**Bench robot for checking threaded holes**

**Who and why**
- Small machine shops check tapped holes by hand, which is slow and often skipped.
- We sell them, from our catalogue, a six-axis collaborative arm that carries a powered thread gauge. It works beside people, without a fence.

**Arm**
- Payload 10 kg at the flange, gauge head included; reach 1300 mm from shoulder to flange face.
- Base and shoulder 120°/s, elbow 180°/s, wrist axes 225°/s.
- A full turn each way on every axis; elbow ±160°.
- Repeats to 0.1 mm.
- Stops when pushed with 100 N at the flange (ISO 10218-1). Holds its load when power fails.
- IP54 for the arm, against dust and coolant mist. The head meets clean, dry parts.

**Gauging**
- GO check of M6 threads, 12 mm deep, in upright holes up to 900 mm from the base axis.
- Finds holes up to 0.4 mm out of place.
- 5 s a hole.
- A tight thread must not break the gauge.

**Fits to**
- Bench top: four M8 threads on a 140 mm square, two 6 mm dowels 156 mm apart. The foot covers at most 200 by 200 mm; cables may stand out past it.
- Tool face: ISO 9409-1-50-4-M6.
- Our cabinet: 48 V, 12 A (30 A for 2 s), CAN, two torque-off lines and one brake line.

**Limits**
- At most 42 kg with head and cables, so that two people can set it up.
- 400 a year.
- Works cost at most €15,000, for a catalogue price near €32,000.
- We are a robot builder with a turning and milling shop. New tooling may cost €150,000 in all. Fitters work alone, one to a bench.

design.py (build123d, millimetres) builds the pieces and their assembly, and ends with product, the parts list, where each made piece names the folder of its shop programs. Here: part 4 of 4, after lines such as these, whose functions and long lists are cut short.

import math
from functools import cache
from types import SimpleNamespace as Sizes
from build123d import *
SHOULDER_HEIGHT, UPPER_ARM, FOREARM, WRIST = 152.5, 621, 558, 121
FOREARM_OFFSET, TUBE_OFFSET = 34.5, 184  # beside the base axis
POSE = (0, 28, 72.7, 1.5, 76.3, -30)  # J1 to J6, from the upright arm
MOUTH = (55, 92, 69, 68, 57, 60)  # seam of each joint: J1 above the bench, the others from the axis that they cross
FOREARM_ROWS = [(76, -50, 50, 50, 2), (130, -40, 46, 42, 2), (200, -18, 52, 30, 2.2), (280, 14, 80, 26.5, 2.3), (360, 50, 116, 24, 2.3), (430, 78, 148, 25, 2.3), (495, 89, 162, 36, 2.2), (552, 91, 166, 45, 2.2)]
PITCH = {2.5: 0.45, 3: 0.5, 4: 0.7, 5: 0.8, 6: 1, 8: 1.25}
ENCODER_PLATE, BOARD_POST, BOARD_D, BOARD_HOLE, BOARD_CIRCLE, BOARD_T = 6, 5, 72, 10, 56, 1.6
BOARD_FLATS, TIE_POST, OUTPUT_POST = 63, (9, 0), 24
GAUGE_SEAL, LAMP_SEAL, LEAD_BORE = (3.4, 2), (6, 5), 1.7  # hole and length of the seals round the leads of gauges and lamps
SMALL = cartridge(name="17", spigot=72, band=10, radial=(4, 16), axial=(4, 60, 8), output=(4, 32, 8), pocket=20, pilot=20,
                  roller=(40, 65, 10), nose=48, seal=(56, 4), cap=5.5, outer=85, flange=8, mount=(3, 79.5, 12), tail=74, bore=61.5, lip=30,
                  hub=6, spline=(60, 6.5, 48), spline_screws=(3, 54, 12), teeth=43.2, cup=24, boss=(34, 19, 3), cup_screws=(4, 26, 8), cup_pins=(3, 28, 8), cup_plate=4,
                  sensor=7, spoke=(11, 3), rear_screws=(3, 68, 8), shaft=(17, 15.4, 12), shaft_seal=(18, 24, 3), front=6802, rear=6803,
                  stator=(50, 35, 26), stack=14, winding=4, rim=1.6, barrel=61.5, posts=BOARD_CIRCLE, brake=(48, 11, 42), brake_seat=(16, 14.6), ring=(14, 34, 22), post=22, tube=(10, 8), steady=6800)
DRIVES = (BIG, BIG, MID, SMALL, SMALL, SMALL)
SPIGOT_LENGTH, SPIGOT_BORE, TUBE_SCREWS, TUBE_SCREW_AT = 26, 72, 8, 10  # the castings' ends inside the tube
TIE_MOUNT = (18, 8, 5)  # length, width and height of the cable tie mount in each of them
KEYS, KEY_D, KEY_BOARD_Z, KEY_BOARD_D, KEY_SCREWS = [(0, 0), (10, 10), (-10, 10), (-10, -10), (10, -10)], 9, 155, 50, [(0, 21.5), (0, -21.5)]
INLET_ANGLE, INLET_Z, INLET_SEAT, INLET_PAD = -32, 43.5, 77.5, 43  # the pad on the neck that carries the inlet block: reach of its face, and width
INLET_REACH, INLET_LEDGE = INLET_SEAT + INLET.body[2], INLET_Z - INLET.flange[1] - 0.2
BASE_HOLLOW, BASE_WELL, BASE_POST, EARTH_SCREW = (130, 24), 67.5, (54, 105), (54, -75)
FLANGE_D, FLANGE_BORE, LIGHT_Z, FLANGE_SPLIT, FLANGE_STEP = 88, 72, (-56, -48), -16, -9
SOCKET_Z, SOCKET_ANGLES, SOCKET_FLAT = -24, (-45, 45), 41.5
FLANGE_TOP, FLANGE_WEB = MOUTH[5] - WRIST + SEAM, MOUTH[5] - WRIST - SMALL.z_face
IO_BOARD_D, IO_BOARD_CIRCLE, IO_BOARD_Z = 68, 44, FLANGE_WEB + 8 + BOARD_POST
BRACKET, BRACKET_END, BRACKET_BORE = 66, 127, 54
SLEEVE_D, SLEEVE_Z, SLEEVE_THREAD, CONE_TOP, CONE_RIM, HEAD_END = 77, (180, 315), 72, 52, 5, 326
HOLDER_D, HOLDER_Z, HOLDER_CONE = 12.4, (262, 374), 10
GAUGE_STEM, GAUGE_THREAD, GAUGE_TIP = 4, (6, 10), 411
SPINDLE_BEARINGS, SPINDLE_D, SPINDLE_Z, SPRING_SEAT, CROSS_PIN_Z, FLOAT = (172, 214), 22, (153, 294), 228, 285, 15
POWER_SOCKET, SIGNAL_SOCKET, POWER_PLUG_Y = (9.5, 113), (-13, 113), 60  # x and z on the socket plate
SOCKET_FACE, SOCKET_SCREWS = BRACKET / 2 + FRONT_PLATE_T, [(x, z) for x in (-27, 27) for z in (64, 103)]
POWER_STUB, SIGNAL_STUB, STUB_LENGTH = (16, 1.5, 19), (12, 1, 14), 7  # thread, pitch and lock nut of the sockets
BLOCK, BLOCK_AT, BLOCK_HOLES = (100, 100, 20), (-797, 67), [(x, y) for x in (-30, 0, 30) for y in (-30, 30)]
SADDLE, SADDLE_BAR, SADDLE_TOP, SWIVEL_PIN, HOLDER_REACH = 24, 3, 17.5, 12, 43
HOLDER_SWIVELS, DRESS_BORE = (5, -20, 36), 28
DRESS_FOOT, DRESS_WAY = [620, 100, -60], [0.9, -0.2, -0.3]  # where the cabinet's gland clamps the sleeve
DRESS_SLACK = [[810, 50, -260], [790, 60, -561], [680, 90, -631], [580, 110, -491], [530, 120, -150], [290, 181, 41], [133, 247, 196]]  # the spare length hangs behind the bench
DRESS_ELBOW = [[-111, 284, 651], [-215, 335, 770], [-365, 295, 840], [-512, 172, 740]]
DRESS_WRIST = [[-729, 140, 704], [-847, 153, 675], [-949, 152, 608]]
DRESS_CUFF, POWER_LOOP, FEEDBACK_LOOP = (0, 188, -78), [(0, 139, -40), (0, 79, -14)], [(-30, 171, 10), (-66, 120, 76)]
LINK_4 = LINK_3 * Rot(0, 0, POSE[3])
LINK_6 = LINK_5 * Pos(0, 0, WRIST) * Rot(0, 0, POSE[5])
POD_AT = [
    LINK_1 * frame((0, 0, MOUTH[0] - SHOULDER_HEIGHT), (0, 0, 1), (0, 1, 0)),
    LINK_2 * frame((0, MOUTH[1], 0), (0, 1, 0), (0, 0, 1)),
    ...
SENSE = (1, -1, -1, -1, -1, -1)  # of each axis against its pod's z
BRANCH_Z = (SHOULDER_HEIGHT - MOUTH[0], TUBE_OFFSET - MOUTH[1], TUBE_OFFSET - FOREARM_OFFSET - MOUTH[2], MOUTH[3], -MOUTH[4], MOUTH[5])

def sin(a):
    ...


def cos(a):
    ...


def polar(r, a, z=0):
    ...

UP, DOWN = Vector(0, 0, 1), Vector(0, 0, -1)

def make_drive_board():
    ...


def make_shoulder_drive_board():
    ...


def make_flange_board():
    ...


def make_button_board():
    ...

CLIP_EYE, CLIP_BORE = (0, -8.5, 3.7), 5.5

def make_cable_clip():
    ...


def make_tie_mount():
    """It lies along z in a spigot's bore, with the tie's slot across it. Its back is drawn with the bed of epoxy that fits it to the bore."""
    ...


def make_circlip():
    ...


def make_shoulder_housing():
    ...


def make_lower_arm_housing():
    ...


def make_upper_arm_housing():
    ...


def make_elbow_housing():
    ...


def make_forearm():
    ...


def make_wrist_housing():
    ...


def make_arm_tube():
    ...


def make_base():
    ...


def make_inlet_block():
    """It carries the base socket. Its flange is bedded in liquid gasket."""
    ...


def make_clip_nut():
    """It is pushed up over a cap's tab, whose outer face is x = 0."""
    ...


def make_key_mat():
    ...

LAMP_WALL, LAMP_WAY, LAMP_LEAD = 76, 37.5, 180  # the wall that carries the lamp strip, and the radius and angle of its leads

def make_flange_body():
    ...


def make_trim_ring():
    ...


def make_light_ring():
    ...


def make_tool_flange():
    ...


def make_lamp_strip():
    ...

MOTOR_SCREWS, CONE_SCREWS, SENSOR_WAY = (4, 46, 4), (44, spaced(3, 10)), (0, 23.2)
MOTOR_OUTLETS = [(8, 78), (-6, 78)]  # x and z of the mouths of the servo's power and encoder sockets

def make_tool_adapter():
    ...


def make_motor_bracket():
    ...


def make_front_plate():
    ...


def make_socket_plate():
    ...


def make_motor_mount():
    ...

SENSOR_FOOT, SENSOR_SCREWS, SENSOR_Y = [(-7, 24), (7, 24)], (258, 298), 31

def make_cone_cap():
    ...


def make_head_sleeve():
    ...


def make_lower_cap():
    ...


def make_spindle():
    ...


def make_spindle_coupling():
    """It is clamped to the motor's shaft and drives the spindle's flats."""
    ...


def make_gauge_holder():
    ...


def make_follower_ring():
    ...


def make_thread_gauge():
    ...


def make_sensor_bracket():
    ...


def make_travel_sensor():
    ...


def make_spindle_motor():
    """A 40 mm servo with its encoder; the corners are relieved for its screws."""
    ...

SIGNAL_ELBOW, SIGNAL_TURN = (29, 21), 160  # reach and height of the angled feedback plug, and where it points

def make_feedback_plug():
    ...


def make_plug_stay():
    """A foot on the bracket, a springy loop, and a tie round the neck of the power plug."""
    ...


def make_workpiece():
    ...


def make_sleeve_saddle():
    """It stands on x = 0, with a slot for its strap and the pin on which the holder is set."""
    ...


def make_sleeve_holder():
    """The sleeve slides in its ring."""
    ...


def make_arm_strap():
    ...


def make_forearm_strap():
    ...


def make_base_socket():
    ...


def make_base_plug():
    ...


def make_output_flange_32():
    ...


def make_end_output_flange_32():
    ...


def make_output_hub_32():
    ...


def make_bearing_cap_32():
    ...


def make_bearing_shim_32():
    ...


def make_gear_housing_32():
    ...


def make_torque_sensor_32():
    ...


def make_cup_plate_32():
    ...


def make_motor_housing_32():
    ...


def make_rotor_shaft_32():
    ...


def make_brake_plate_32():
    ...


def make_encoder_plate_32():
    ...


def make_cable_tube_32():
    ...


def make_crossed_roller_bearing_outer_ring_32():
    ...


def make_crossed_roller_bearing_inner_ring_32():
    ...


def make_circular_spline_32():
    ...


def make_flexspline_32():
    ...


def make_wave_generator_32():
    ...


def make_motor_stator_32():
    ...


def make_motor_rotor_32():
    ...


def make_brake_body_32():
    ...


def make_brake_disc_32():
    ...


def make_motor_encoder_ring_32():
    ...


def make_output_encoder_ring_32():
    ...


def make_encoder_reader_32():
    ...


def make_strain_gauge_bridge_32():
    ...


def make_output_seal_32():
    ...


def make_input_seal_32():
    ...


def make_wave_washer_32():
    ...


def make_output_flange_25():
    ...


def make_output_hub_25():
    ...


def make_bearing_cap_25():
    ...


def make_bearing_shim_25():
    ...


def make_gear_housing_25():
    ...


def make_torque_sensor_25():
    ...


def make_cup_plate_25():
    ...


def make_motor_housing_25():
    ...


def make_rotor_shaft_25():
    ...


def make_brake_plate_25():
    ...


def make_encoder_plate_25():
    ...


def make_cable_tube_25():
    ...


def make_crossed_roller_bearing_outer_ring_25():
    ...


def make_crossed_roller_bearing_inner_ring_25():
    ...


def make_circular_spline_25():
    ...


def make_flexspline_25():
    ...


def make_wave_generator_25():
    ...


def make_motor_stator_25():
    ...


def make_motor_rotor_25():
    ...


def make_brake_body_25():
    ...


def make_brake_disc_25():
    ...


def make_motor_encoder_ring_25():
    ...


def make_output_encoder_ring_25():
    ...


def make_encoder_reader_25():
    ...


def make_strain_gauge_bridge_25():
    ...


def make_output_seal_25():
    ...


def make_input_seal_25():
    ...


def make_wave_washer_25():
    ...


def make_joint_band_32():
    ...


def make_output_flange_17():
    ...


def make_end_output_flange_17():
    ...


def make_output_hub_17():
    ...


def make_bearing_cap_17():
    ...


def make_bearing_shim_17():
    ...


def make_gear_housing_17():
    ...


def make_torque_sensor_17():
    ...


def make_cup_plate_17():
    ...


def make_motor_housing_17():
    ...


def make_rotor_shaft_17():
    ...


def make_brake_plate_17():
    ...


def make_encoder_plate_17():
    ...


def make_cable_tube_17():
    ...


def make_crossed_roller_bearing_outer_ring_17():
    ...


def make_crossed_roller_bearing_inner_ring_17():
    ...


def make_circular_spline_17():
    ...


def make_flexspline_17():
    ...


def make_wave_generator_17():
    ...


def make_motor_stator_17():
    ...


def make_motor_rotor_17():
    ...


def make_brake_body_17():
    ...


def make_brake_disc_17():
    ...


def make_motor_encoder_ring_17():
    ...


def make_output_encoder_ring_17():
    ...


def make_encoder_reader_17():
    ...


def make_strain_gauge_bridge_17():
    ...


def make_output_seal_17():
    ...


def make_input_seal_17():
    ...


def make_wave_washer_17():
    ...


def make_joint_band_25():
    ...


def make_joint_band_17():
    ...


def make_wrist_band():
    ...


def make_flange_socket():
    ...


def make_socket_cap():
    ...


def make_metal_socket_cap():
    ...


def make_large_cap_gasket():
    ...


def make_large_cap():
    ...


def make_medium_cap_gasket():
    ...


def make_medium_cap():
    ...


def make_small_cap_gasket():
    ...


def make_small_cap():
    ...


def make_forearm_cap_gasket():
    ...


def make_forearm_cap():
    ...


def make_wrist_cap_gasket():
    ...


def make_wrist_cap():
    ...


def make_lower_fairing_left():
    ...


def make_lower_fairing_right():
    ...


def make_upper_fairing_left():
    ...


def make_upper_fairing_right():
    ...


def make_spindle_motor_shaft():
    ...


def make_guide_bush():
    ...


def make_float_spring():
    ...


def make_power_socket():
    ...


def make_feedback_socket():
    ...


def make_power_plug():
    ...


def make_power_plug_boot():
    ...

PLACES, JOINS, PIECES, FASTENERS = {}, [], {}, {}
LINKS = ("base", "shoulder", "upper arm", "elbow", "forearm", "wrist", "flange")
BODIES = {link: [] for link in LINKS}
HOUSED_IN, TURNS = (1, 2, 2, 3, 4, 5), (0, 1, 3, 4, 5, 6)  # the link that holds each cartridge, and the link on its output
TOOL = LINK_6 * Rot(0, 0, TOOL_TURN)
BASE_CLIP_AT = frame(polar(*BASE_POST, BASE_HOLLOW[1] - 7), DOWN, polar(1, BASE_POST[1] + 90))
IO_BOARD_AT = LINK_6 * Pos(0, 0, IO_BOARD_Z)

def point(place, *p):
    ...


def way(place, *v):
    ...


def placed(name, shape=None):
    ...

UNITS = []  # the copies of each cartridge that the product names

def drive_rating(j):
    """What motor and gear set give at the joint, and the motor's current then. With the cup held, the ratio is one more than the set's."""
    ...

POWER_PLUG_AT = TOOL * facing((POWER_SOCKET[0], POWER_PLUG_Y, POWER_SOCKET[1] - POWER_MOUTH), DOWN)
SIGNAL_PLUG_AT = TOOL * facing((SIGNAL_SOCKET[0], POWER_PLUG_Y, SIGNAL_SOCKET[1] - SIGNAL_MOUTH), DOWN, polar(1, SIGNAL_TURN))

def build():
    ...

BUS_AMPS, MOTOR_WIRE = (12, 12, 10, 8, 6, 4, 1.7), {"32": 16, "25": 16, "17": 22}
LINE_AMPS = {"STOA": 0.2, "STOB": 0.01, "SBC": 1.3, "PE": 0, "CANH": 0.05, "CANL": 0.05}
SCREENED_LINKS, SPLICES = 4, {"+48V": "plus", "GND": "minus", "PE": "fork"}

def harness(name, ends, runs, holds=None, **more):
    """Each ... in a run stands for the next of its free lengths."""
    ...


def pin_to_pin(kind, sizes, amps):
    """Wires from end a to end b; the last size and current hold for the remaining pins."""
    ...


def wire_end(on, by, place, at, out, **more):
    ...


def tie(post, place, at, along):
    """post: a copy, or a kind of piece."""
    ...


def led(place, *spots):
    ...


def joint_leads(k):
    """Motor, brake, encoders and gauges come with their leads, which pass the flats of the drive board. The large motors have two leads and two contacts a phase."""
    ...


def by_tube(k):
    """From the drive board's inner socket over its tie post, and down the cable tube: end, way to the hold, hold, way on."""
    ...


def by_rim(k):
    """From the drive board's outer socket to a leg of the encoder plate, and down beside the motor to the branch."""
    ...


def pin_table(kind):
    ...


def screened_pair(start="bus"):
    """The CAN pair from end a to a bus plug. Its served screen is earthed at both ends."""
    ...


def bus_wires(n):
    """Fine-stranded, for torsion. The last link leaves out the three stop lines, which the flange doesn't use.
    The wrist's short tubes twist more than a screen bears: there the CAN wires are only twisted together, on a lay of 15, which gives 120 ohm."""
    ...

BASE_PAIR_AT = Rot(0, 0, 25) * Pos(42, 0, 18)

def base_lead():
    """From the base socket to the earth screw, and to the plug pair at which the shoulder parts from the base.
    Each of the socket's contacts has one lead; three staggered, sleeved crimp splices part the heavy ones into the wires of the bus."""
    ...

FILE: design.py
def bus():
    """From unit to unit. Each joint's turn is taken up by twist along its cable tube, where the wires lie loose, not laid up.
    A link is threaded through its own cartridge, gets that end's housing on the bench and is tested with it; its other end is a finished plug, at which the neighbour comes off."""
    floor, mouth = Location(), MOUTH[3] - SMALL.z_face
    post = lambda r, z, turn=0: polar(r, BASE_POST[1] + turn, z)
    base = (wire_end("Base-1", "Micro-Fit 2x7", BASE_PAIR_AT, (0, 0, 0), (0, 1, 0), row=way(BASE_PAIR_AT, 1, 0, 0), mates="base lead.b"), [],
            {"by": "Cable clip-1", "at": point(BASE_CLIP_AT, CLIP_EYE), "along": way(BASE_CLIP_AT, 1, 0, 0)}, led(floor, post(38, 13, 35), post(18, 16, 50), post(2, 34, 50)))
    flange = ({"board": "Flange board-1", "ref": "J1"}, led(IO_BOARD_AT, (-4, 0, 24)), tie("Standoff 10", IO_BOARD_AT, (TIE_POST[0] - 5.6, 0, 7), UP), [])
    mount = lambda k: tie(f"Tie mount-{k}", PLACES["Tie mount"][k - 1], (SPIGOT_BORE / 2 - TIE_MOUNT[2] - 3.4, 0, 0), UP)
    inside = led(POD_AT[4], *[(FOREARM - z, 0, BRANCH_Z[4] + (a + b) / 2) for z, a, b, _, _ in FOREARM_ROWS[1:-2]])
    between = {2: ({"lower": mount(1), "upper": mount(2)}, ["lower", ..., "upper", ...]),
               4: ({"forearm": tie("Standoff 45", LINK_4, (0, 5.6 - OUTPUT_POST, mouth + 41), UP)}, ["forearm", ..., *inside])}
    stages = [(base, by_tube(0)), (by_rim(0), by_tube(1)), (by_rim(1), by_rim(2)), *((by_tube(k), by_rim(k + 1)) for k in (2, 3, 4)), (by_tube(5), flange)]
    steps = ("Cable clip-1", "@upper arm", "Tie mount-2", "@elbow", "Standoff 45 with stud 5-1", "@wrist", "@flange board-1")
    stages[4][1][0]["after"] = stages[4][1][2]["after"] = "@forearm"  # the forearm is slid over its length of the bus
    for (end, _, hold, _), step in zip(stages[2], ("@joint 2", "@joint 3")):  # the upper arm's link hangs out of the pods' backs as the cartridges go in
        end["after"] = hold["after"] = step
    for n, (near, far) in enumerate(stages):
        holds, middle = between.get(n, ({}, []))
        run = ["a", ..., *near[1], "near", ..., *near[3], *middle, *far[3][::-1], "far", ..., *far[1][::-1], "b"]
        runs = [run]
        if middle:  # along upper arm and forearm the wires don't twist, and a braid keeps them off the castings
            first, last = run.index("forearm" if "forearm" in holds else "near"), run.index("far")
            runs = [run[:first + 1], {"via": run[first:last + 1], "cover": "braid"}, run[last:]]
        yield harness(f"bus {n + 1}", {"a": near[0], "b": far[0]}, runs, {"near": near[2], "far": far[2], **holds}, after=steps[n], wires=bus_wires(n), cables=[screened_pair()] * (n < SCREENED_LINKS))


def wrist_leads():
    at, board, floor = LINK_6, "Flange board-1", IO_BOARD_Z + BOARD_T
    for n, (kind, ref, a) in enumerate(zip(("tool B", "tool A"), ("J3", "J2"), SOCKET_ANGLES), 1):
        ends = {"a": wire_end(f"Flange socket-{n}", "lead", at, polar(SOCKET_FLAT - 6, a, SOCKET_Z), polar(-1, a)), "b": {"board": board, "ref": ref, "fitted_in_place": True, "keyed": "each lead reaches its own socket only"}}
        yield harness(kind, ends, [["a", ..., *led(at, polar(24, a, SOCKET_Z + 2.5)), "b"]], after=f"Flange socket-{n}", wires=pin_to_pin(kind, [26], [0.1, 0.1, 0.1, 0.1, 1.5, 0.1, 0.1, 1.5]))
    ends = {"a": wire_end("Lamp strip-1", "lead", at, polar(39.2, LAMP_LEAD + 10, LIGHT_Z[0] + 3), polar(1, LAMP_LEAD - 85)), "b": {"board": board, "ref": "J4", "fitted_in_place": True, "after": "@flange board-1"}}
    holds = {"seal": {"by": f"Lead seal {LAMP_SEAL[0]}-1", "at": point(at, polar(LAMP_WAY, LAMP_LEAD, FLANGE_WEB + 4.5)), "along": way(at, UP)}}
    yield harness("lamps", ends, [["a", ..., "seal", ..., *led(at, *(polar(r, LAMP_LEAD, z) for r, z in ((37, floor), (34, floor + 6), (30, floor + 12)))), "b"]], holds, after=holds["seal"]["by"], wires=pin_to_pin("lamps", [30], [0.09, 0.03]))
    ends = {"a": {"board": "Button board-1", "ref": "J1"}, "b": {"board": UNITS[5].board, "ref": "J7"}}
    loop = led(POD_AT[5], *(polar(r, a, KEY_BOARD_Z - drop) for r, a, drop in ((29, 215, 8), (32, 260, 13), (31, 305, 15))))
    yield harness("keys", ends, [["a", ..., *loop, "b"]], after="Wrist cap gasket-1", wires=pin_to_pin("keys", [28], [0.01]))


PHASES = (("U", "red"), ("V", "white"), ("W", "black"), ("PE", "green-yellow"))
FEEDBACK = (("+5V", "brown"), ("0V", "white"), ("DATA+", "green"), ("DATA-", "yellow"), ("SENSOR+", "red"), ("TRAVEL", "grey"), ("SENSOR-", "blue"))


def head_leads():
    """The sockets' leads are plugged in through the bracket's window while their plate is held off.
    A bead of neutral silicone holds the sensor's lead at its bracket's foot, so that no slack reaches the spindle."""
    at, side, inward, across = TOOL, 24.5, (0, -1, 0), way(TOOL, 1, 0, 0)
    phases, encoder = (wire_end("Spindle motor-1", plug, at, (x, side, z), UP, row=across) for (x, z), plug in zip(MOTOR_OUTLETS, ("Micro-Fit 2x2", "JST GH 4")))
    socket = lambda on, x, z, off=0: wire_end(on, "lead", at, (x + off, SOCKET_FACE - STUB_LENGTH, z), inward)
    pair = lambda out, other, **more: wire_end("Spindle motor-1", "PicoBlade 3", at, (-16, side, 88), out, row=across, mates=other + ".b", **more)
    sensor = wire_end("Travel sensor-1", "lead", at, (*SENSOR_WAY, SENSOR_SCREWS[0] - 4.5), DOWN)
    leads = (("spindle phases", socket("Power socket-1", *POWER_SOCKET), phases, [(17, side, 119), (19, side, 104), (10, side, 96)], PHASES, 24, 2.8),
             ("spindle encoder", socket("Feedback socket-1", *SIGNAL_SOCKET, 2), encoder, [(-6, side, 120), (-3, side, 106), (-8, side, 94)], FEEDBACK[:4], 28, 0.1),
             ("sensor link", socket("Feedback socket-1", *SIGNAL_SOCKET, -2), pair(UP, "travel sensor"), [(-18, side, 121), (-20, side, 108), (-13, side, 99)], FEEDBACK[4:], 28, 0.1),
             ("travel sensor", sensor, pair(DOWN, "sensor link", fitted_in_place=True, after="@gauge head"),
              [(*SENSOR_WAY, BRACKET_END - 3), (1, 22, 100), (1, 22, 70), (-7, 22, 65), (-14, 22, 72)], FEEDBACK[4:], 28, 0.1))
    for name, a, b, spots, cores, size, amps in leads:
        wires = [[net, f"a.{n}", f"b.{n}", f"AWG{size} PTFE {colour}", amps * (net != "PE")] for n, (net, colour) in enumerate(cores, 1)]
        holds = {"foot": {"by": "glue", "on": "Sensor bracket-1", "at": point(at, *SENSOR_WAY, SLEEVE_Z[0] + 12), "along": way(at, UP)}} if a is sensor else {}
        run = ["a", ..., *(["foot", ...] if holds else []), *led(at, *spots), "b"]
        yield harness(name, {"a": a, "b": b}, [run], holds, after=a["on"] if holds else "@gauge head", wires=wires)


def outside_cables():
    floor = Location()
    inlet = lambda r, z: polar(r, INLET_ANGLE, z)
    cores = lambda nets, amps, first=0: [[net, str(first + n), str(n), colour, amps] for n, (net, colour) in enumerate(nets, 1)]
    ends = {"a": wire_end("Base socket-1", "M17 9", floor, inlet(INLET_REACH + 40, INLET_Z), inlet(1, 0), drawn="Base plug-1"), "b": {"by": "open", "at": point(floor, inlet(INLET_REACH + 85, 5)), "out": way(floor, inlet(-0.4, 0.92))}}
    lines = [[net, str(pin), str(pin), colour + " 1.5 mm2" * (pin <= len(SPLICES)), LINE_AMPS.get(net, BUS_AMPS[0])] for pin, (net, colour) in pin_table("inlet").items()]
    yield harness("robot cable", ends, [["a", ..., "b"]], cables=[{"kind": "8x0.34 hybrid cable with a screened twisted pair", "d": 10, "from": "a", "to": "b", "cores": lines}])
    ends = {"cabinet": {"by": "open", "at": DRESS_FOOT, "out": DRESS_WAY},
            "power": wire_end("Power socket-1", "M17 4", POWER_PLUG_AT, (0, 0, 77), UP, drawn="Power plug-1"), "feedback": wire_end("Feedback socket-1", "M12 8", SIGNAL_PLUG_AT, (SIGNAL_ELBOW[0], 0, SIGNAL_ELBOW[1]), (1, 0, 0), drawn="Feedback plug-1")}
    holds = {"cuff": {"at": point(TOOL, DRESS_CUFF), "along": way(TOOL, 0, 0.3, 0.95)}}
    lower, upper, forearm = (led(at, (HOLDER_REACH, 0, -25), (HOLDER_REACH, 0, 25)) for at in PLACES["Sleeve holder"])
    runs = [{"via": ["cabinet", ..., *DRESS_SLACK, *lower, *upper, *DRESS_ELBOW, *forearm, *DRESS_WRIST, "cuff"], "cover": f"sleeve {DRESS_BORE}"},
            ["cuff", ..., *led(TOOL, *POWER_LOOP), "power"], ["cuff", ..., *led(TOOL, *FEEDBACK_LOOP), "feedback"]]
    yield harness("dress", ends, runs, holds, cables=[{"kind": "4x0.75 robot cable, black", "d": 8.5, "from": "cabinet", "to": "power", "cores": cores(PHASES, 2.8)},
                                                     {"kind": "8x0.14 screened robot cable, grey", "d": 6.5, "from": "cabinet", "to": "feedback", "cores": cores(FEEDBACK, 0.1, len(PHASES))}])


def harnesses():
    return [*(lead for k in range(6) for lead in joint_leads(k)), base_lead(), *bus(), *wrist_leads(), *head_leads(), *outside_cables()]


# ---------------------------------------------------------------- motion
AXES = ("J1 base", "J2 shoulder", "J3 elbow", "J4 forearm roll", "J5 wrist bend", "J6 flange roll")
# The ranges are the bare arm's; within them the controller keeps the head off the forearm, the wrist off the shoulder and the arm off the bench
TRAVEL, SPEED = (360, 360, 160, 360, 360, 360), (120, 120, 180, 225, 225, 225)


def joints():
    arm = [{"name": AXES[k], "type": "hinge", "on": LINKS[k], "moves": LINKS[k + 1], "at": point(POD_AT[k], 0, 0, 0), "axis": way(POD_AT[k], UP * SENSE[k]), "range": [-TRAVEL[k] - POSE[k], TRAVEL[k] - POSE[k]]} for k in range(6)]
    rotors = [{"name": f"rotor {k + 1}", "type": "hinge", "on": LINKS[HOUSED_IN[k]], "moves": f"rotor {k + 1}", "at": point(POD_AT[k], 0, 0, DRIVES[k].z_stack), "axis": way(POD_AT[k], UP * SENSE[k])} for k in range(6)]
    return [*arm, *rotors, {"name": "spindle", "type": "hinge", "on": "flange", "moves": "spindle", "at": point(TOOL, 0, 0, SPINDLE_BEARINGS[0]), "axis": way(TOOL, UP)},
            {"name": "float", "type": "slide", "on": "spindle", "moves": "gauge", "at": point(TOOL, 0, 0, CROSS_PIN_Z), "axis": way(TOOL, DOWN), "range": [0, FLOAT]}]


def over(hole, height):
    """The joints' turns that stand the gauge upright, with its tip so high above a hole of the workpiece."""
    x, y = BLOCK_AT[0] + hole[0], BLOCK_AT[1] + hole[1]
    out, up = math.sqrt(x * x + y * y - FOREARM_OFFSET ** 2), BLOCK[2] + height + GAUGE_TIP + WRIST - SHOULDER_HEIGHT
    elbow = math.degrees(math.acos((out * out + up * up - UPPER_ARM ** 2 - FOREARM ** 2) / (2 * UPPER_ARM * FOREARM)))
    shoulder = math.degrees(math.atan2(out, up) - math.atan2(FOREARM * sin(elbow), UPPER_ARM + FOREARM * cos(elbow)))
    base = math.degrees(math.atan2(y, x) - math.atan2(FOREARM_OFFSET, -out))
    return {axis: round(angle - drawn, 4) for axis, angle, drawn in zip(AXES, (base, shoulder, elbow, 0, 180 - shoulder - elbow, -15), POSE)}


def show():
    """The gauge lands on a thread, screws itself in as its spring follows, backs out, and the arm swings clear for the next piece."""
    hole, depth = BLOCK_HOLES[1], 8
    moves = [(over(hole, 20), 0.7), (over(hole, 0), 0.3), ({**over(hole, -depth), "float": depth}, 0.3), ({"spindle": 360 * depth / PITCH[GAUGE_THREAD[0]], "float": 0}, 1), ({"spindle": 0, "float": depth}, 1),
             ({**over(hole, 20), "float": 0}, 0.4), (dict(zip(AXES, (40, -9, -5, 25, -25, 25))), 1.1), (dict(zip(AXES, (15, 12, -34, -15, 25, -25))), 1.1), (dict.fromkeys(AXES, 0), 1)]
    return [{"move": move, "seconds": seconds} for move, seconds in moves]


if __name__ == "__main__":
    order, ratings = build(), [drive_rating(j) for j in DRIVES]
    assembly = Compound(children=[
        *placed("Base", make_base()),  # Base
        *placed("Inlet block", make_inlet_block()),  # Inlet block
        *placed("Base socket", make_base_socket()),  # Base socket
        *placed("Base plug", make_base_plug()),  # Base plug
        *placed("Shoulder housing", make_shoulder_housing()),  # Shoulder housing
        *placed("Output flange 32", make_output_flange_32()),  # Output flange 32
        *placed("End output flange 32", make_end_output_flange_32()),  # End output flange 32
        *placed("Output hub 32", make_output_hub_32()),  # Output hub 32
        *placed("Bearing cap 32", make_bearing_cap_32()),  # Bearing cap 32
        *placed("Bearing shim 32", make_bearing_shim_32()),  # Bearing shim 32
        *placed("Gear housing 32", make_gear_housing_32()),  # Gear housing 32
        *placed("Torque sensor 32", make_torque_sensor_32()),  # Torque sensor 32
        *placed("Cup plate 32", make_cup_plate_32()),  # Cup plate 32
        *placed("Motor housing 32", make_motor_housing_32()),  # Motor housing 32
        *placed("Rotor shaft 32", make_rotor_shaft_32()),  # Rotor shaft 32
        *placed("Brake plate 32", make_brake_plate_32()),  # Brake plate 32
        *placed("Encoder plate 32", make_encoder_plate_32()),  # Encoder plate 32
        *placed("Cable tube 32", make_cable_tube_32()),  # Cable tube 32
        *placed("Crossed roller bearing outer ring 32", make_crossed_roller_bearing_outer_ring_32()),  # Crossed roller bearing outer ring 32
        *placed("Crossed roller bearing inner ring 32", make_crossed_roller_bearing_inner_ring_32()),  # Crossed roller bearing inner ring 32
        *placed("Circular spline 32", make_circular_spline_32()),  # Circular spline 32
        *placed("Flexspline 32", make_flexspline_32()),  # Flexspline 32
        *placed("Wave generator 32", make_wave_generator_32()),  # Wave generator 32
        *placed("Motor stator 32", make_motor_stator_32()),  # Motor stator 32
        *placed("Motor rotor 32", make_motor_rotor_32()),  # Motor rotor 32
        *placed("Brake body 32", make_brake_body_32()),  # Brake body 32
        *placed("Brake disc 32", make_brake_disc_32()),  # Brake disc 32
        *placed("Motor encoder ring 32", make_motor_encoder_ring_32()),  # Motor encoder ring 32
        *placed("Output encoder ring 32", make_output_encoder_ring_32()),  # Output encoder ring 32
        *placed("Encoder reader 32", make_encoder_reader_32()),  # Encoder reader 32
        *placed("Strain gauge bridge 32", make_strain_gauge_bridge_32()),  # Strain gauge bridge 32
        *placed("Output seal 32", make_output_seal_32()),  # Output seal 32
        *placed("Input seal 32", make_input_seal_32()),  # Input seal 32
        *placed("Wave washer 32", make_wave_washer_32()),  # Wave washer 32
        *placed("Shoulder drive board", make_shoulder_drive_board()),  # Shoulder drive board
        *placed("Cable clip", make_cable_clip()),  # Cable clip
        *placed("Tie mount", make_tie_mount()),  # Tie mount
        *placed("Arm tube", make_arm_tube()),  # Arm tube
        *placed("Lower arm housing", make_lower_arm_housing()),  # Lower arm housing
        *placed("Upper arm housing", make_upper_arm_housing()),  # Upper arm housing
        *placed("Output flange 25", make_output_flange_25()),  # Output flange 25
        *placed("Output hub 25", make_output_hub_25()),  # Output hub 25
        *placed("Bearing cap 25", make_bearing_cap_25()),  # Bearing cap 25
        *placed("Bearing shim 25", make_bearing_shim_25()),  # Bearing shim 25
        *placed("Gear housing 25", make_gear_housing_25()),  # Gear housing 25
        *placed("Torque sensor 25", make_torque_sensor_25()),  # Torque sensor 25
        *placed("Cup plate 25", make_cup_plate_25()),  # Cup plate 25
        *placed("Motor housing 25", make_motor_housing_25()),  # Motor housing 25
        *placed("Rotor shaft 25", make_rotor_shaft_25()),  # Rotor shaft 25
        *placed("Brake plate 25", make_brake_plate_25()),  # Brake plate 25
        *placed("Encoder plate 25", make_encoder_plate_25()),  # Encoder plate 25
        *placed("Cable tube 25", make_cable_tube_25()),  # Cable tube 25
        *placed("Crossed roller bearing outer ring 25", make_crossed_roller_bearing_outer_ring_25()),  # Crossed roller bearing outer ring 25
        *placed("Crossed roller bearing inner ring 25", make_crossed_roller_bearing_inner_ring_25()),  # Crossed roller bearing inner ring 25
        *placed("Circular spline 25", make_circular_spline_25()),  # Circular spline 25
        *placed("Flexspline 25", make_flexspline_25()),  # Flexspline 25
        *placed("Wave generator 25", make_wave_generator_25()),  # Wave generator 25
        *placed("Motor stator 25", make_motor_stator_25()),  # Motor stator 25
        *placed("Motor rotor 25", make_motor_rotor_25()),  # Motor rotor 25
        *placed("Brake body 25", make_brake_body_25()),  # Brake body 25
        *placed("Brake disc 25", make_brake_disc_25()),  # Brake disc 25
        *placed("Motor encoder ring 25", make_motor_encoder_ring_25()),  # Motor encoder ring 25
        *placed("Output encoder ring 25", make_output_encoder_ring_25()),  # Output encoder ring 25

        *placed("Encoder reader 25", make_encoder_reader_25()),  # Encoder reader 25
        *placed("Strain gauge bridge 25", make_strain_gauge_bridge_25()),  # Strain gauge bridge 25
        *placed("Output seal 25", make_output_seal_25()),  # Output seal 25
        *placed("Input seal 25", make_input_seal_25()),  # Input seal 25
        *placed("Wave washer 25", make_wave_washer_25()),  # Wave washer 25
        *placed("Drive board", make_drive_board()),  # Drive board
        *placed("Joint band 32", make_joint_band_32()),  # Joint band 32
        *placed("Elbow housing", make_elbow_housing()),  # Elbow housing
        *placed("Output flange 17", make_output_flange_17()),  # Output flange 17
        *placed("End output flange 17", make_end_output_flange_17()),  # End output flange 17
        *placed("Output hub 17", make_output_hub_17()),  # Output hub 17
        *placed("Bearing cap 17", make_bearing_cap_17()),  # Bearing cap 17
        *placed("Bearing shim 17", make_bearing_shim_17()),  # Bearing shim 17
        *placed("Gear housing 17", make_gear_housing_17()),  # Gear housing 17
        *placed("Torque sensor 17", make_torque_sensor_17()),  # Torque sensor 17
        *placed("Cup plate 17", make_cup_plate_17()),  # Cup plate 17
        *placed("Motor housing 17", make_motor_housing_17()),  # Motor housing 17
        *placed("Rotor shaft 17", make_rotor_shaft_17()),  # Rotor shaft 17
        *placed("Brake plate 17", make_brake_plate_17()),  # Brake plate 17
        *placed("Encoder plate 17", make_encoder_plate_17()),  # Encoder plate 17
        *placed("Cable tube 17", make_cable_tube_17()),  # Cable tube 17
        *placed("Crossed roller bearing outer ring 17", make_crossed_roller_bearing_outer_ring_17()),  # Crossed roller bearing outer ring 17
        *placed("Crossed roller bearing inner ring 17", make_crossed_roller_bearing_inner_ring_17()),  # Crossed roller bearing inner ring 17
        *placed("Circular spline 17", make_circular_spline_17()),  # Circular spline 17
        *placed("Flexspline 17", make_flexspline_17()),  # Flexspline 17
        *placed("Wave generator 17", make_wave_generator_17()),  # Wave generator 17
        *placed("Motor stator 17", make_motor_stator_17()),  # Motor stator 17
        *placed("Motor rotor 17", make_motor_rotor_17()),  # Motor rotor 17
        *placed("Brake body 17", make_brake_body_17()),  # Brake body 17
        *placed("Brake disc 17", make_brake_disc_17()),  # Brake disc 17
        *placed("Motor encoder ring 17", make_motor_encoder_ring_17()),  # Motor encoder ring 17
        *placed("Output encoder ring 17", make_output_encoder_ring_17()),  # Output encoder ring 17
        *placed("Encoder reader 17", make_encoder_reader_17()),  # Encoder reader 17
        *placed("Strain gauge bridge 17", make_strain_gauge_bridge_17()),  # Strain gauge bridge 17
        *placed("Output seal 17", make_output_seal_17()),  # Output seal 17
        *placed("Input seal 17", make_input_seal_17()),  # Input seal 17
        *placed("Wave washer 17", make_wave_washer_17()),  # Wave washer 17
        *placed("Joint band 25", make_joint_band_25()),  # Joint band 25
        *placed("Forearm", make_forearm()),  # Forearm
        *placed("Joint band 17", make_joint_band_17()),  # Joint band 17
        *placed("Wrist housing", make_wrist_housing()),  # Wrist housing
        *placed("Wrist band", make_wrist_band()),  # Wrist band
        *placed("Flange body", make_flange_body()),  # Flange body
        *placed("Lamp strip", make_lamp_strip()),  # Lamp strip
        *placed("Light ring", make_light_ring()),  # Light ring
        *placed("Trim ring", make_trim_ring()),  # Trim ring
        *placed("Flange socket", make_flange_socket()),  # Flange socket
        *placed("Socket cap", make_socket_cap()),  # Socket cap
        *placed("Metal socket cap", make_metal_socket_cap()),  # Metal socket cap
        *placed("Flange board", make_flange_board()),  # Flange board
        *placed("Tool flange", make_tool_flange()),  # Tool flange
        *placed("Large cap gasket", make_large_cap_gasket()),  # Large cap gasket
        *placed("Large cap", make_large_cap()),  # Large cap
        *placed("Clip nut", make_clip_nut()),  # Clip nut
        *placed("Medium cap gasket", make_medium_cap_gasket()),  # Medium cap gasket
        *placed("Medium cap", make_medium_cap()),  # Medium cap
        *placed("Small cap gasket", make_small_cap_gasket()),  # Small cap gasket
        *placed("Small cap", make_small_cap()),  # Small cap
        *placed("Forearm cap gasket", make_forearm_cap_gasket()),  # Forearm cap gasket
        *placed("Forearm cap", make_forearm_cap()),  # Forearm cap
        *placed("Wrist cap gasket", make_wrist_cap_gasket()),  # Wrist cap gasket
        *placed("Wrist cap", make_wrist_cap()),  # Wrist cap
        *placed("Key mat", make_key_mat()),  # Key mat
        *placed("Button board", make_button_board()),  # Button board
        *placed("Lower fairing left", make_lower_fairing_left()),  # Lower fairing left
        *placed("Lower fairing right", make_lower_fairing_right()),  # Lower fairing right
        *placed("Upper fairing left", make_upper_fairing_left()),  # Upper fairing left
        *placed("Upper fairing right", make_upper_fairing_right()),  # Upper fairing right
        *placed("Spindle motor", make_spindle_motor()),  # Spindle motor
        *placed("Spindle motor shaft", make_spindle_motor_shaft()),  # Spindle motor shaft
        *placed("Spindle coupling", make_spindle_coupling()),  # Spindle coupling
        *placed("Motor mount", make_motor_mount()),  # Motor mount
        *placed("Cone cap", make_cone_cap()),  # Cone cap
        *placed("Head sleeve", make_head_sleeve()),  # Head sleeve
        *placed("Lower cap", make_lower_cap()),  # Lower cap
        *placed("Guide bush", make_guide_bush()),  # Guide bush
        *placed("Spindle", make_spindle()),  # Spindle
        *placed("Circlip", make_circlip()),  # Circlip
        *placed("Float spring", make_float_spring()),  # Float spring
        *placed("Gauge holder", make_gauge_holder()),  # Gauge holder
        *placed("Follower ring", make_follower_ring()),  # Follower ring
        *placed("Thread gauge", make_thread_gauge()),  # Thread gauge
        *placed("Sensor bracket", make_sensor_bracket()),  # Sensor bracket
        *placed("Travel sensor", make_travel_sensor()),  # Travel sensor
        *placed("Motor bracket", make_motor_bracket()),  # Motor bracket
        *placed("Front plate", make_front_plate()),  # Front plate
        *placed("Power socket", make_power_socket()),  # Power socket
        *placed("Feedback socket", make_feedback_socket()),  # Feedback socket
        *placed("Socket plate", make_socket_plate()),  # Socket plate
        *placed("Power plug", make_power_plug()),  # Power plug
        *placed("Power plug boot", make_power_plug_boot()),  # Power plug boot
        *placed("Feedback plug", make_feedback_plug()),  # Feedback plug
        *placed("Plug stay", make_plug_stay()),  # Plug stay
        *placed("Tool adapter", make_tool_adapter()),  # Tool adapter
        *placed("Arm strap", make_arm_strap()),  # Arm strap
        *placed("Forearm strap", make_forearm_strap()),  # Forearm strap
        *placed("Sleeve saddle", make_sleeve_saddle()),  # Sleeve saddle
        *placed("Sleeve holder", make_sleeve_holder()),  # Sleeve holder
        *placed("Workpiece", make_workpiece()),  # Workpiece
        *placed("Bench bolt"),  # Bench bolt
        *placed("Lead seal 3.4"),  # Lead seal 3.4
        *placed("Bearing 6805 inner ring"),  # Bearing 6805 inner ring
        *placed("Bearing 6805 outer ring"),  # Bearing 6805 outer ring
        *placed("Bearing 6802 inner ring"),  # Bearing 6802 inner ring
        *placed("Bearing 6802 outer ring"),  # Bearing 6802 outer ring
        *placed("Diamond pin 5x14"),  # Diamond pin 5x14
        *placed("Snap ring 25"),  # Snap ring 25
        *placed("Screw M8x20, thread lock"),  # Screw M8x20, thread lock
        *placed("Screw M3x10, thread lock"),  # Screw M3x10, thread lock
        *placed("Screw M3x12, thread lock"),  # Screw M3x12, thread lock
        *placed("Screw M3x8, thread lock"),  # Screw M3x8, thread lock
        *placed("Screw M5x16, thread lock"),  # Screw M5x16, thread lock
        *placed("Screw M6x25, thread lock"),  # Screw M6x25, thread lock
        *placed("Screw M5x20, thread lock"),  # Screw M5x20, thread lock
        *placed("Screw M4x25, thread lock"),  # Screw M4x25, thread lock
        *placed("Screw M3x6, thread lock"),  # Screw M3x6, thread lock
        *placed("Screw M3x45, thread lock"),  # Screw M3x45, thread lock
        *placed("Standoff 5 with stud 6"),  # Standoff 5 with stud 6
        *placed("Thermal pad 35"),  # Thermal pad 35
        *placed("Standoff 10 with stud 4"),  # Standoff 10 with stud 4
        *placed("Thin nut, thread lock"),  # Thin nut, thread lock
        *placed("Screw M3x5, thread lock"),  # Screw M3x5, thread lock
        *placed("Screw M5x30, thread lock"),  # Screw M5x30, thread lock
        *placed("Standoff 8 with stud 6"),  # Standoff 8 with stud 6
        *placed("Button screw M4x8, thread lock"),  # Button screw M4x8, thread lock
        *placed("Button screw M4x6, thread lock"),  # Button screw M4x6, thread lock
        *placed("Button screw M6x12, thread lock"),  # Button screw M6x12, thread lock
        *placed("Bearing 6804 inner ring"),  # Bearing 6804 inner ring
        *placed("Bearing 6804 outer ring"),  # Bearing 6804 outer ring
        *placed("Diamond pin 4x10"),  # Diamond pin 4x10
        *placed("Screw M6x16, thread lock"),  # Screw M6x16, thread lock
        *placed("Screw M4x12, thread lock"),  # Screw M4x12, thread lock
        *placed("Screw M4x16, thread lock"),  # Screw M4x16, thread lock
        *placed("Screw M3x20, thread lock"),  # Screw M3x20, thread lock
        *placed("Screw M3x40, thread lock"),  # Screw M3x40, thread lock
        *placed("Bearing 6803 inner ring"),  # Bearing 6803 inner ring
        *placed("Bearing 6803 outer ring"),  # Bearing 6803 outer ring
        *placed("Bearing 6800 inner ring"),  # Bearing 6800 inner ring
        *placed("Bearing 6800 outer ring"),  # Bearing 6800 outer ring
        *placed("Diamond pin 3x8"),  # Diamond pin 3x8
        *placed("Snap ring 17"),  # Snap ring 17
        *placed("Screw M4x14, thread lock"),  # Screw M4x14, thread lock
        *placed("Screw M3x16, thread lock"),  # Screw M3x16, thread lock
        *placed("Screw M5x12, thread lock"),  # Screw M5x12, thread lock
        *placed("Standoff 45 with stud 5"),  # Standoff 45 with stud 5
        *placed("Screw M4x10, thread lock"),  # Screw M4x10, thread lock
        *placed("Lead seal 6"),  # Lead seal 6
        *placed("Thermal pad 10"),  # Thermal pad 10
        *placed("Cover screw M3x12, nylon patch"),  # Cover screw M3x12, nylon patch
        *placed("Tapping screw"),  # Tapping screw
        *placed("Cover screw M3x8, nylon patch"),  # Cover screw M3x8, nylon patch
        *placed("Pin 4x32"),  # Pin 4x32
        *placed("Bearing 6001 inner ring"),  # Bearing 6001 inner ring
        *placed("Bearing 6001 outer ring"),  # Bearing 6001 outer ring
        *placed("Lock nut M16"),  # Lock nut M16
        *placed("Lock nut M12"),  # Lock nut M12
        *placed("Pin 6x10"),  # Pin 6x10
        *placed("Button screw M6x8, thread lock"),  # Button screw M6x8, thread lock
        *placed("Button screw M3x8, thread lock"),  # Button screw M3x8, thread lock
        *placed("Set screw M3x5, thread lock"),  # Set screw M3x5, thread lock
    ])

    product = {
        "name": "Six-axis collaborative robot arm, 10 kg, 1300 mm, with a powered thread gauge",
        "yearly": 400,
        "pieces": PIECES,
        "bodies": BODIES,
        "joins": JOINS,
        "joints": joints(),
        "stops": [{"joint": "float", "at": end, "between": ["Pin 4x32-1", "Spindle-1"]} for end in (0, FLOAT)],
        "springs": [{"copy": "Float spring-1", "from": ["spindle", point(TOOL, 0, 0, SPRING_SEAT)], "to": ["gauge", point(TOOL, 0, 0, HOLDER_Z[0])]}],
        "couples": [{"follows": f"rotor {k + 1}", "drive": AXES[k], "ratio": ratings[k].ratio * (1 if TURNS[k] > HOUSED_IN[k] else -1), "between": [u.wave, u.spline], "unit": True} for k, u in enumerate(UNITS)],
        "drives": [*({"joint": AXES[k], "by": [u.stator, u.rotor], "rated": ratings[k].rated, "peak": ratings[k].peak, "speed": SPEED[k], "brake": True} for k, u in enumerate(UNITS)),
                   {"joint": "spindle", "by": ["Spindle motor-1", "Spindle motor shaft-1"], "rated": 0.32, "peak": 0.95, "speed": 3600}],  # going in, its amplifier allows 0.05 N m over the idle drag, the torque of two fingers on a gauge; backing out, all of it
        "tools": [{"on": "Tool flange-1", "at": point(LINK_6, 0, 0, 0), "payload_kg": 10}],  # the arm's rating, of which the gauge head takes 3 kg
        "harnesses": harnesses(),
        "order": order,
        "show": show(),
        "stands": False,
        "mounted": ["Base-1", "Workpiece-1"],  # the base is bolted to the bench top at z = 0; the workpiece only lies on it
        "part_of": "thread inspection bench",
        "edge": [1, 0, 165],  # of the bench
        "spec": {"grams": 37000, "volts": 48, "watts": 600, "ip": 54, "mates": [["Tool flange-1", "PCD 50"]]},
    }
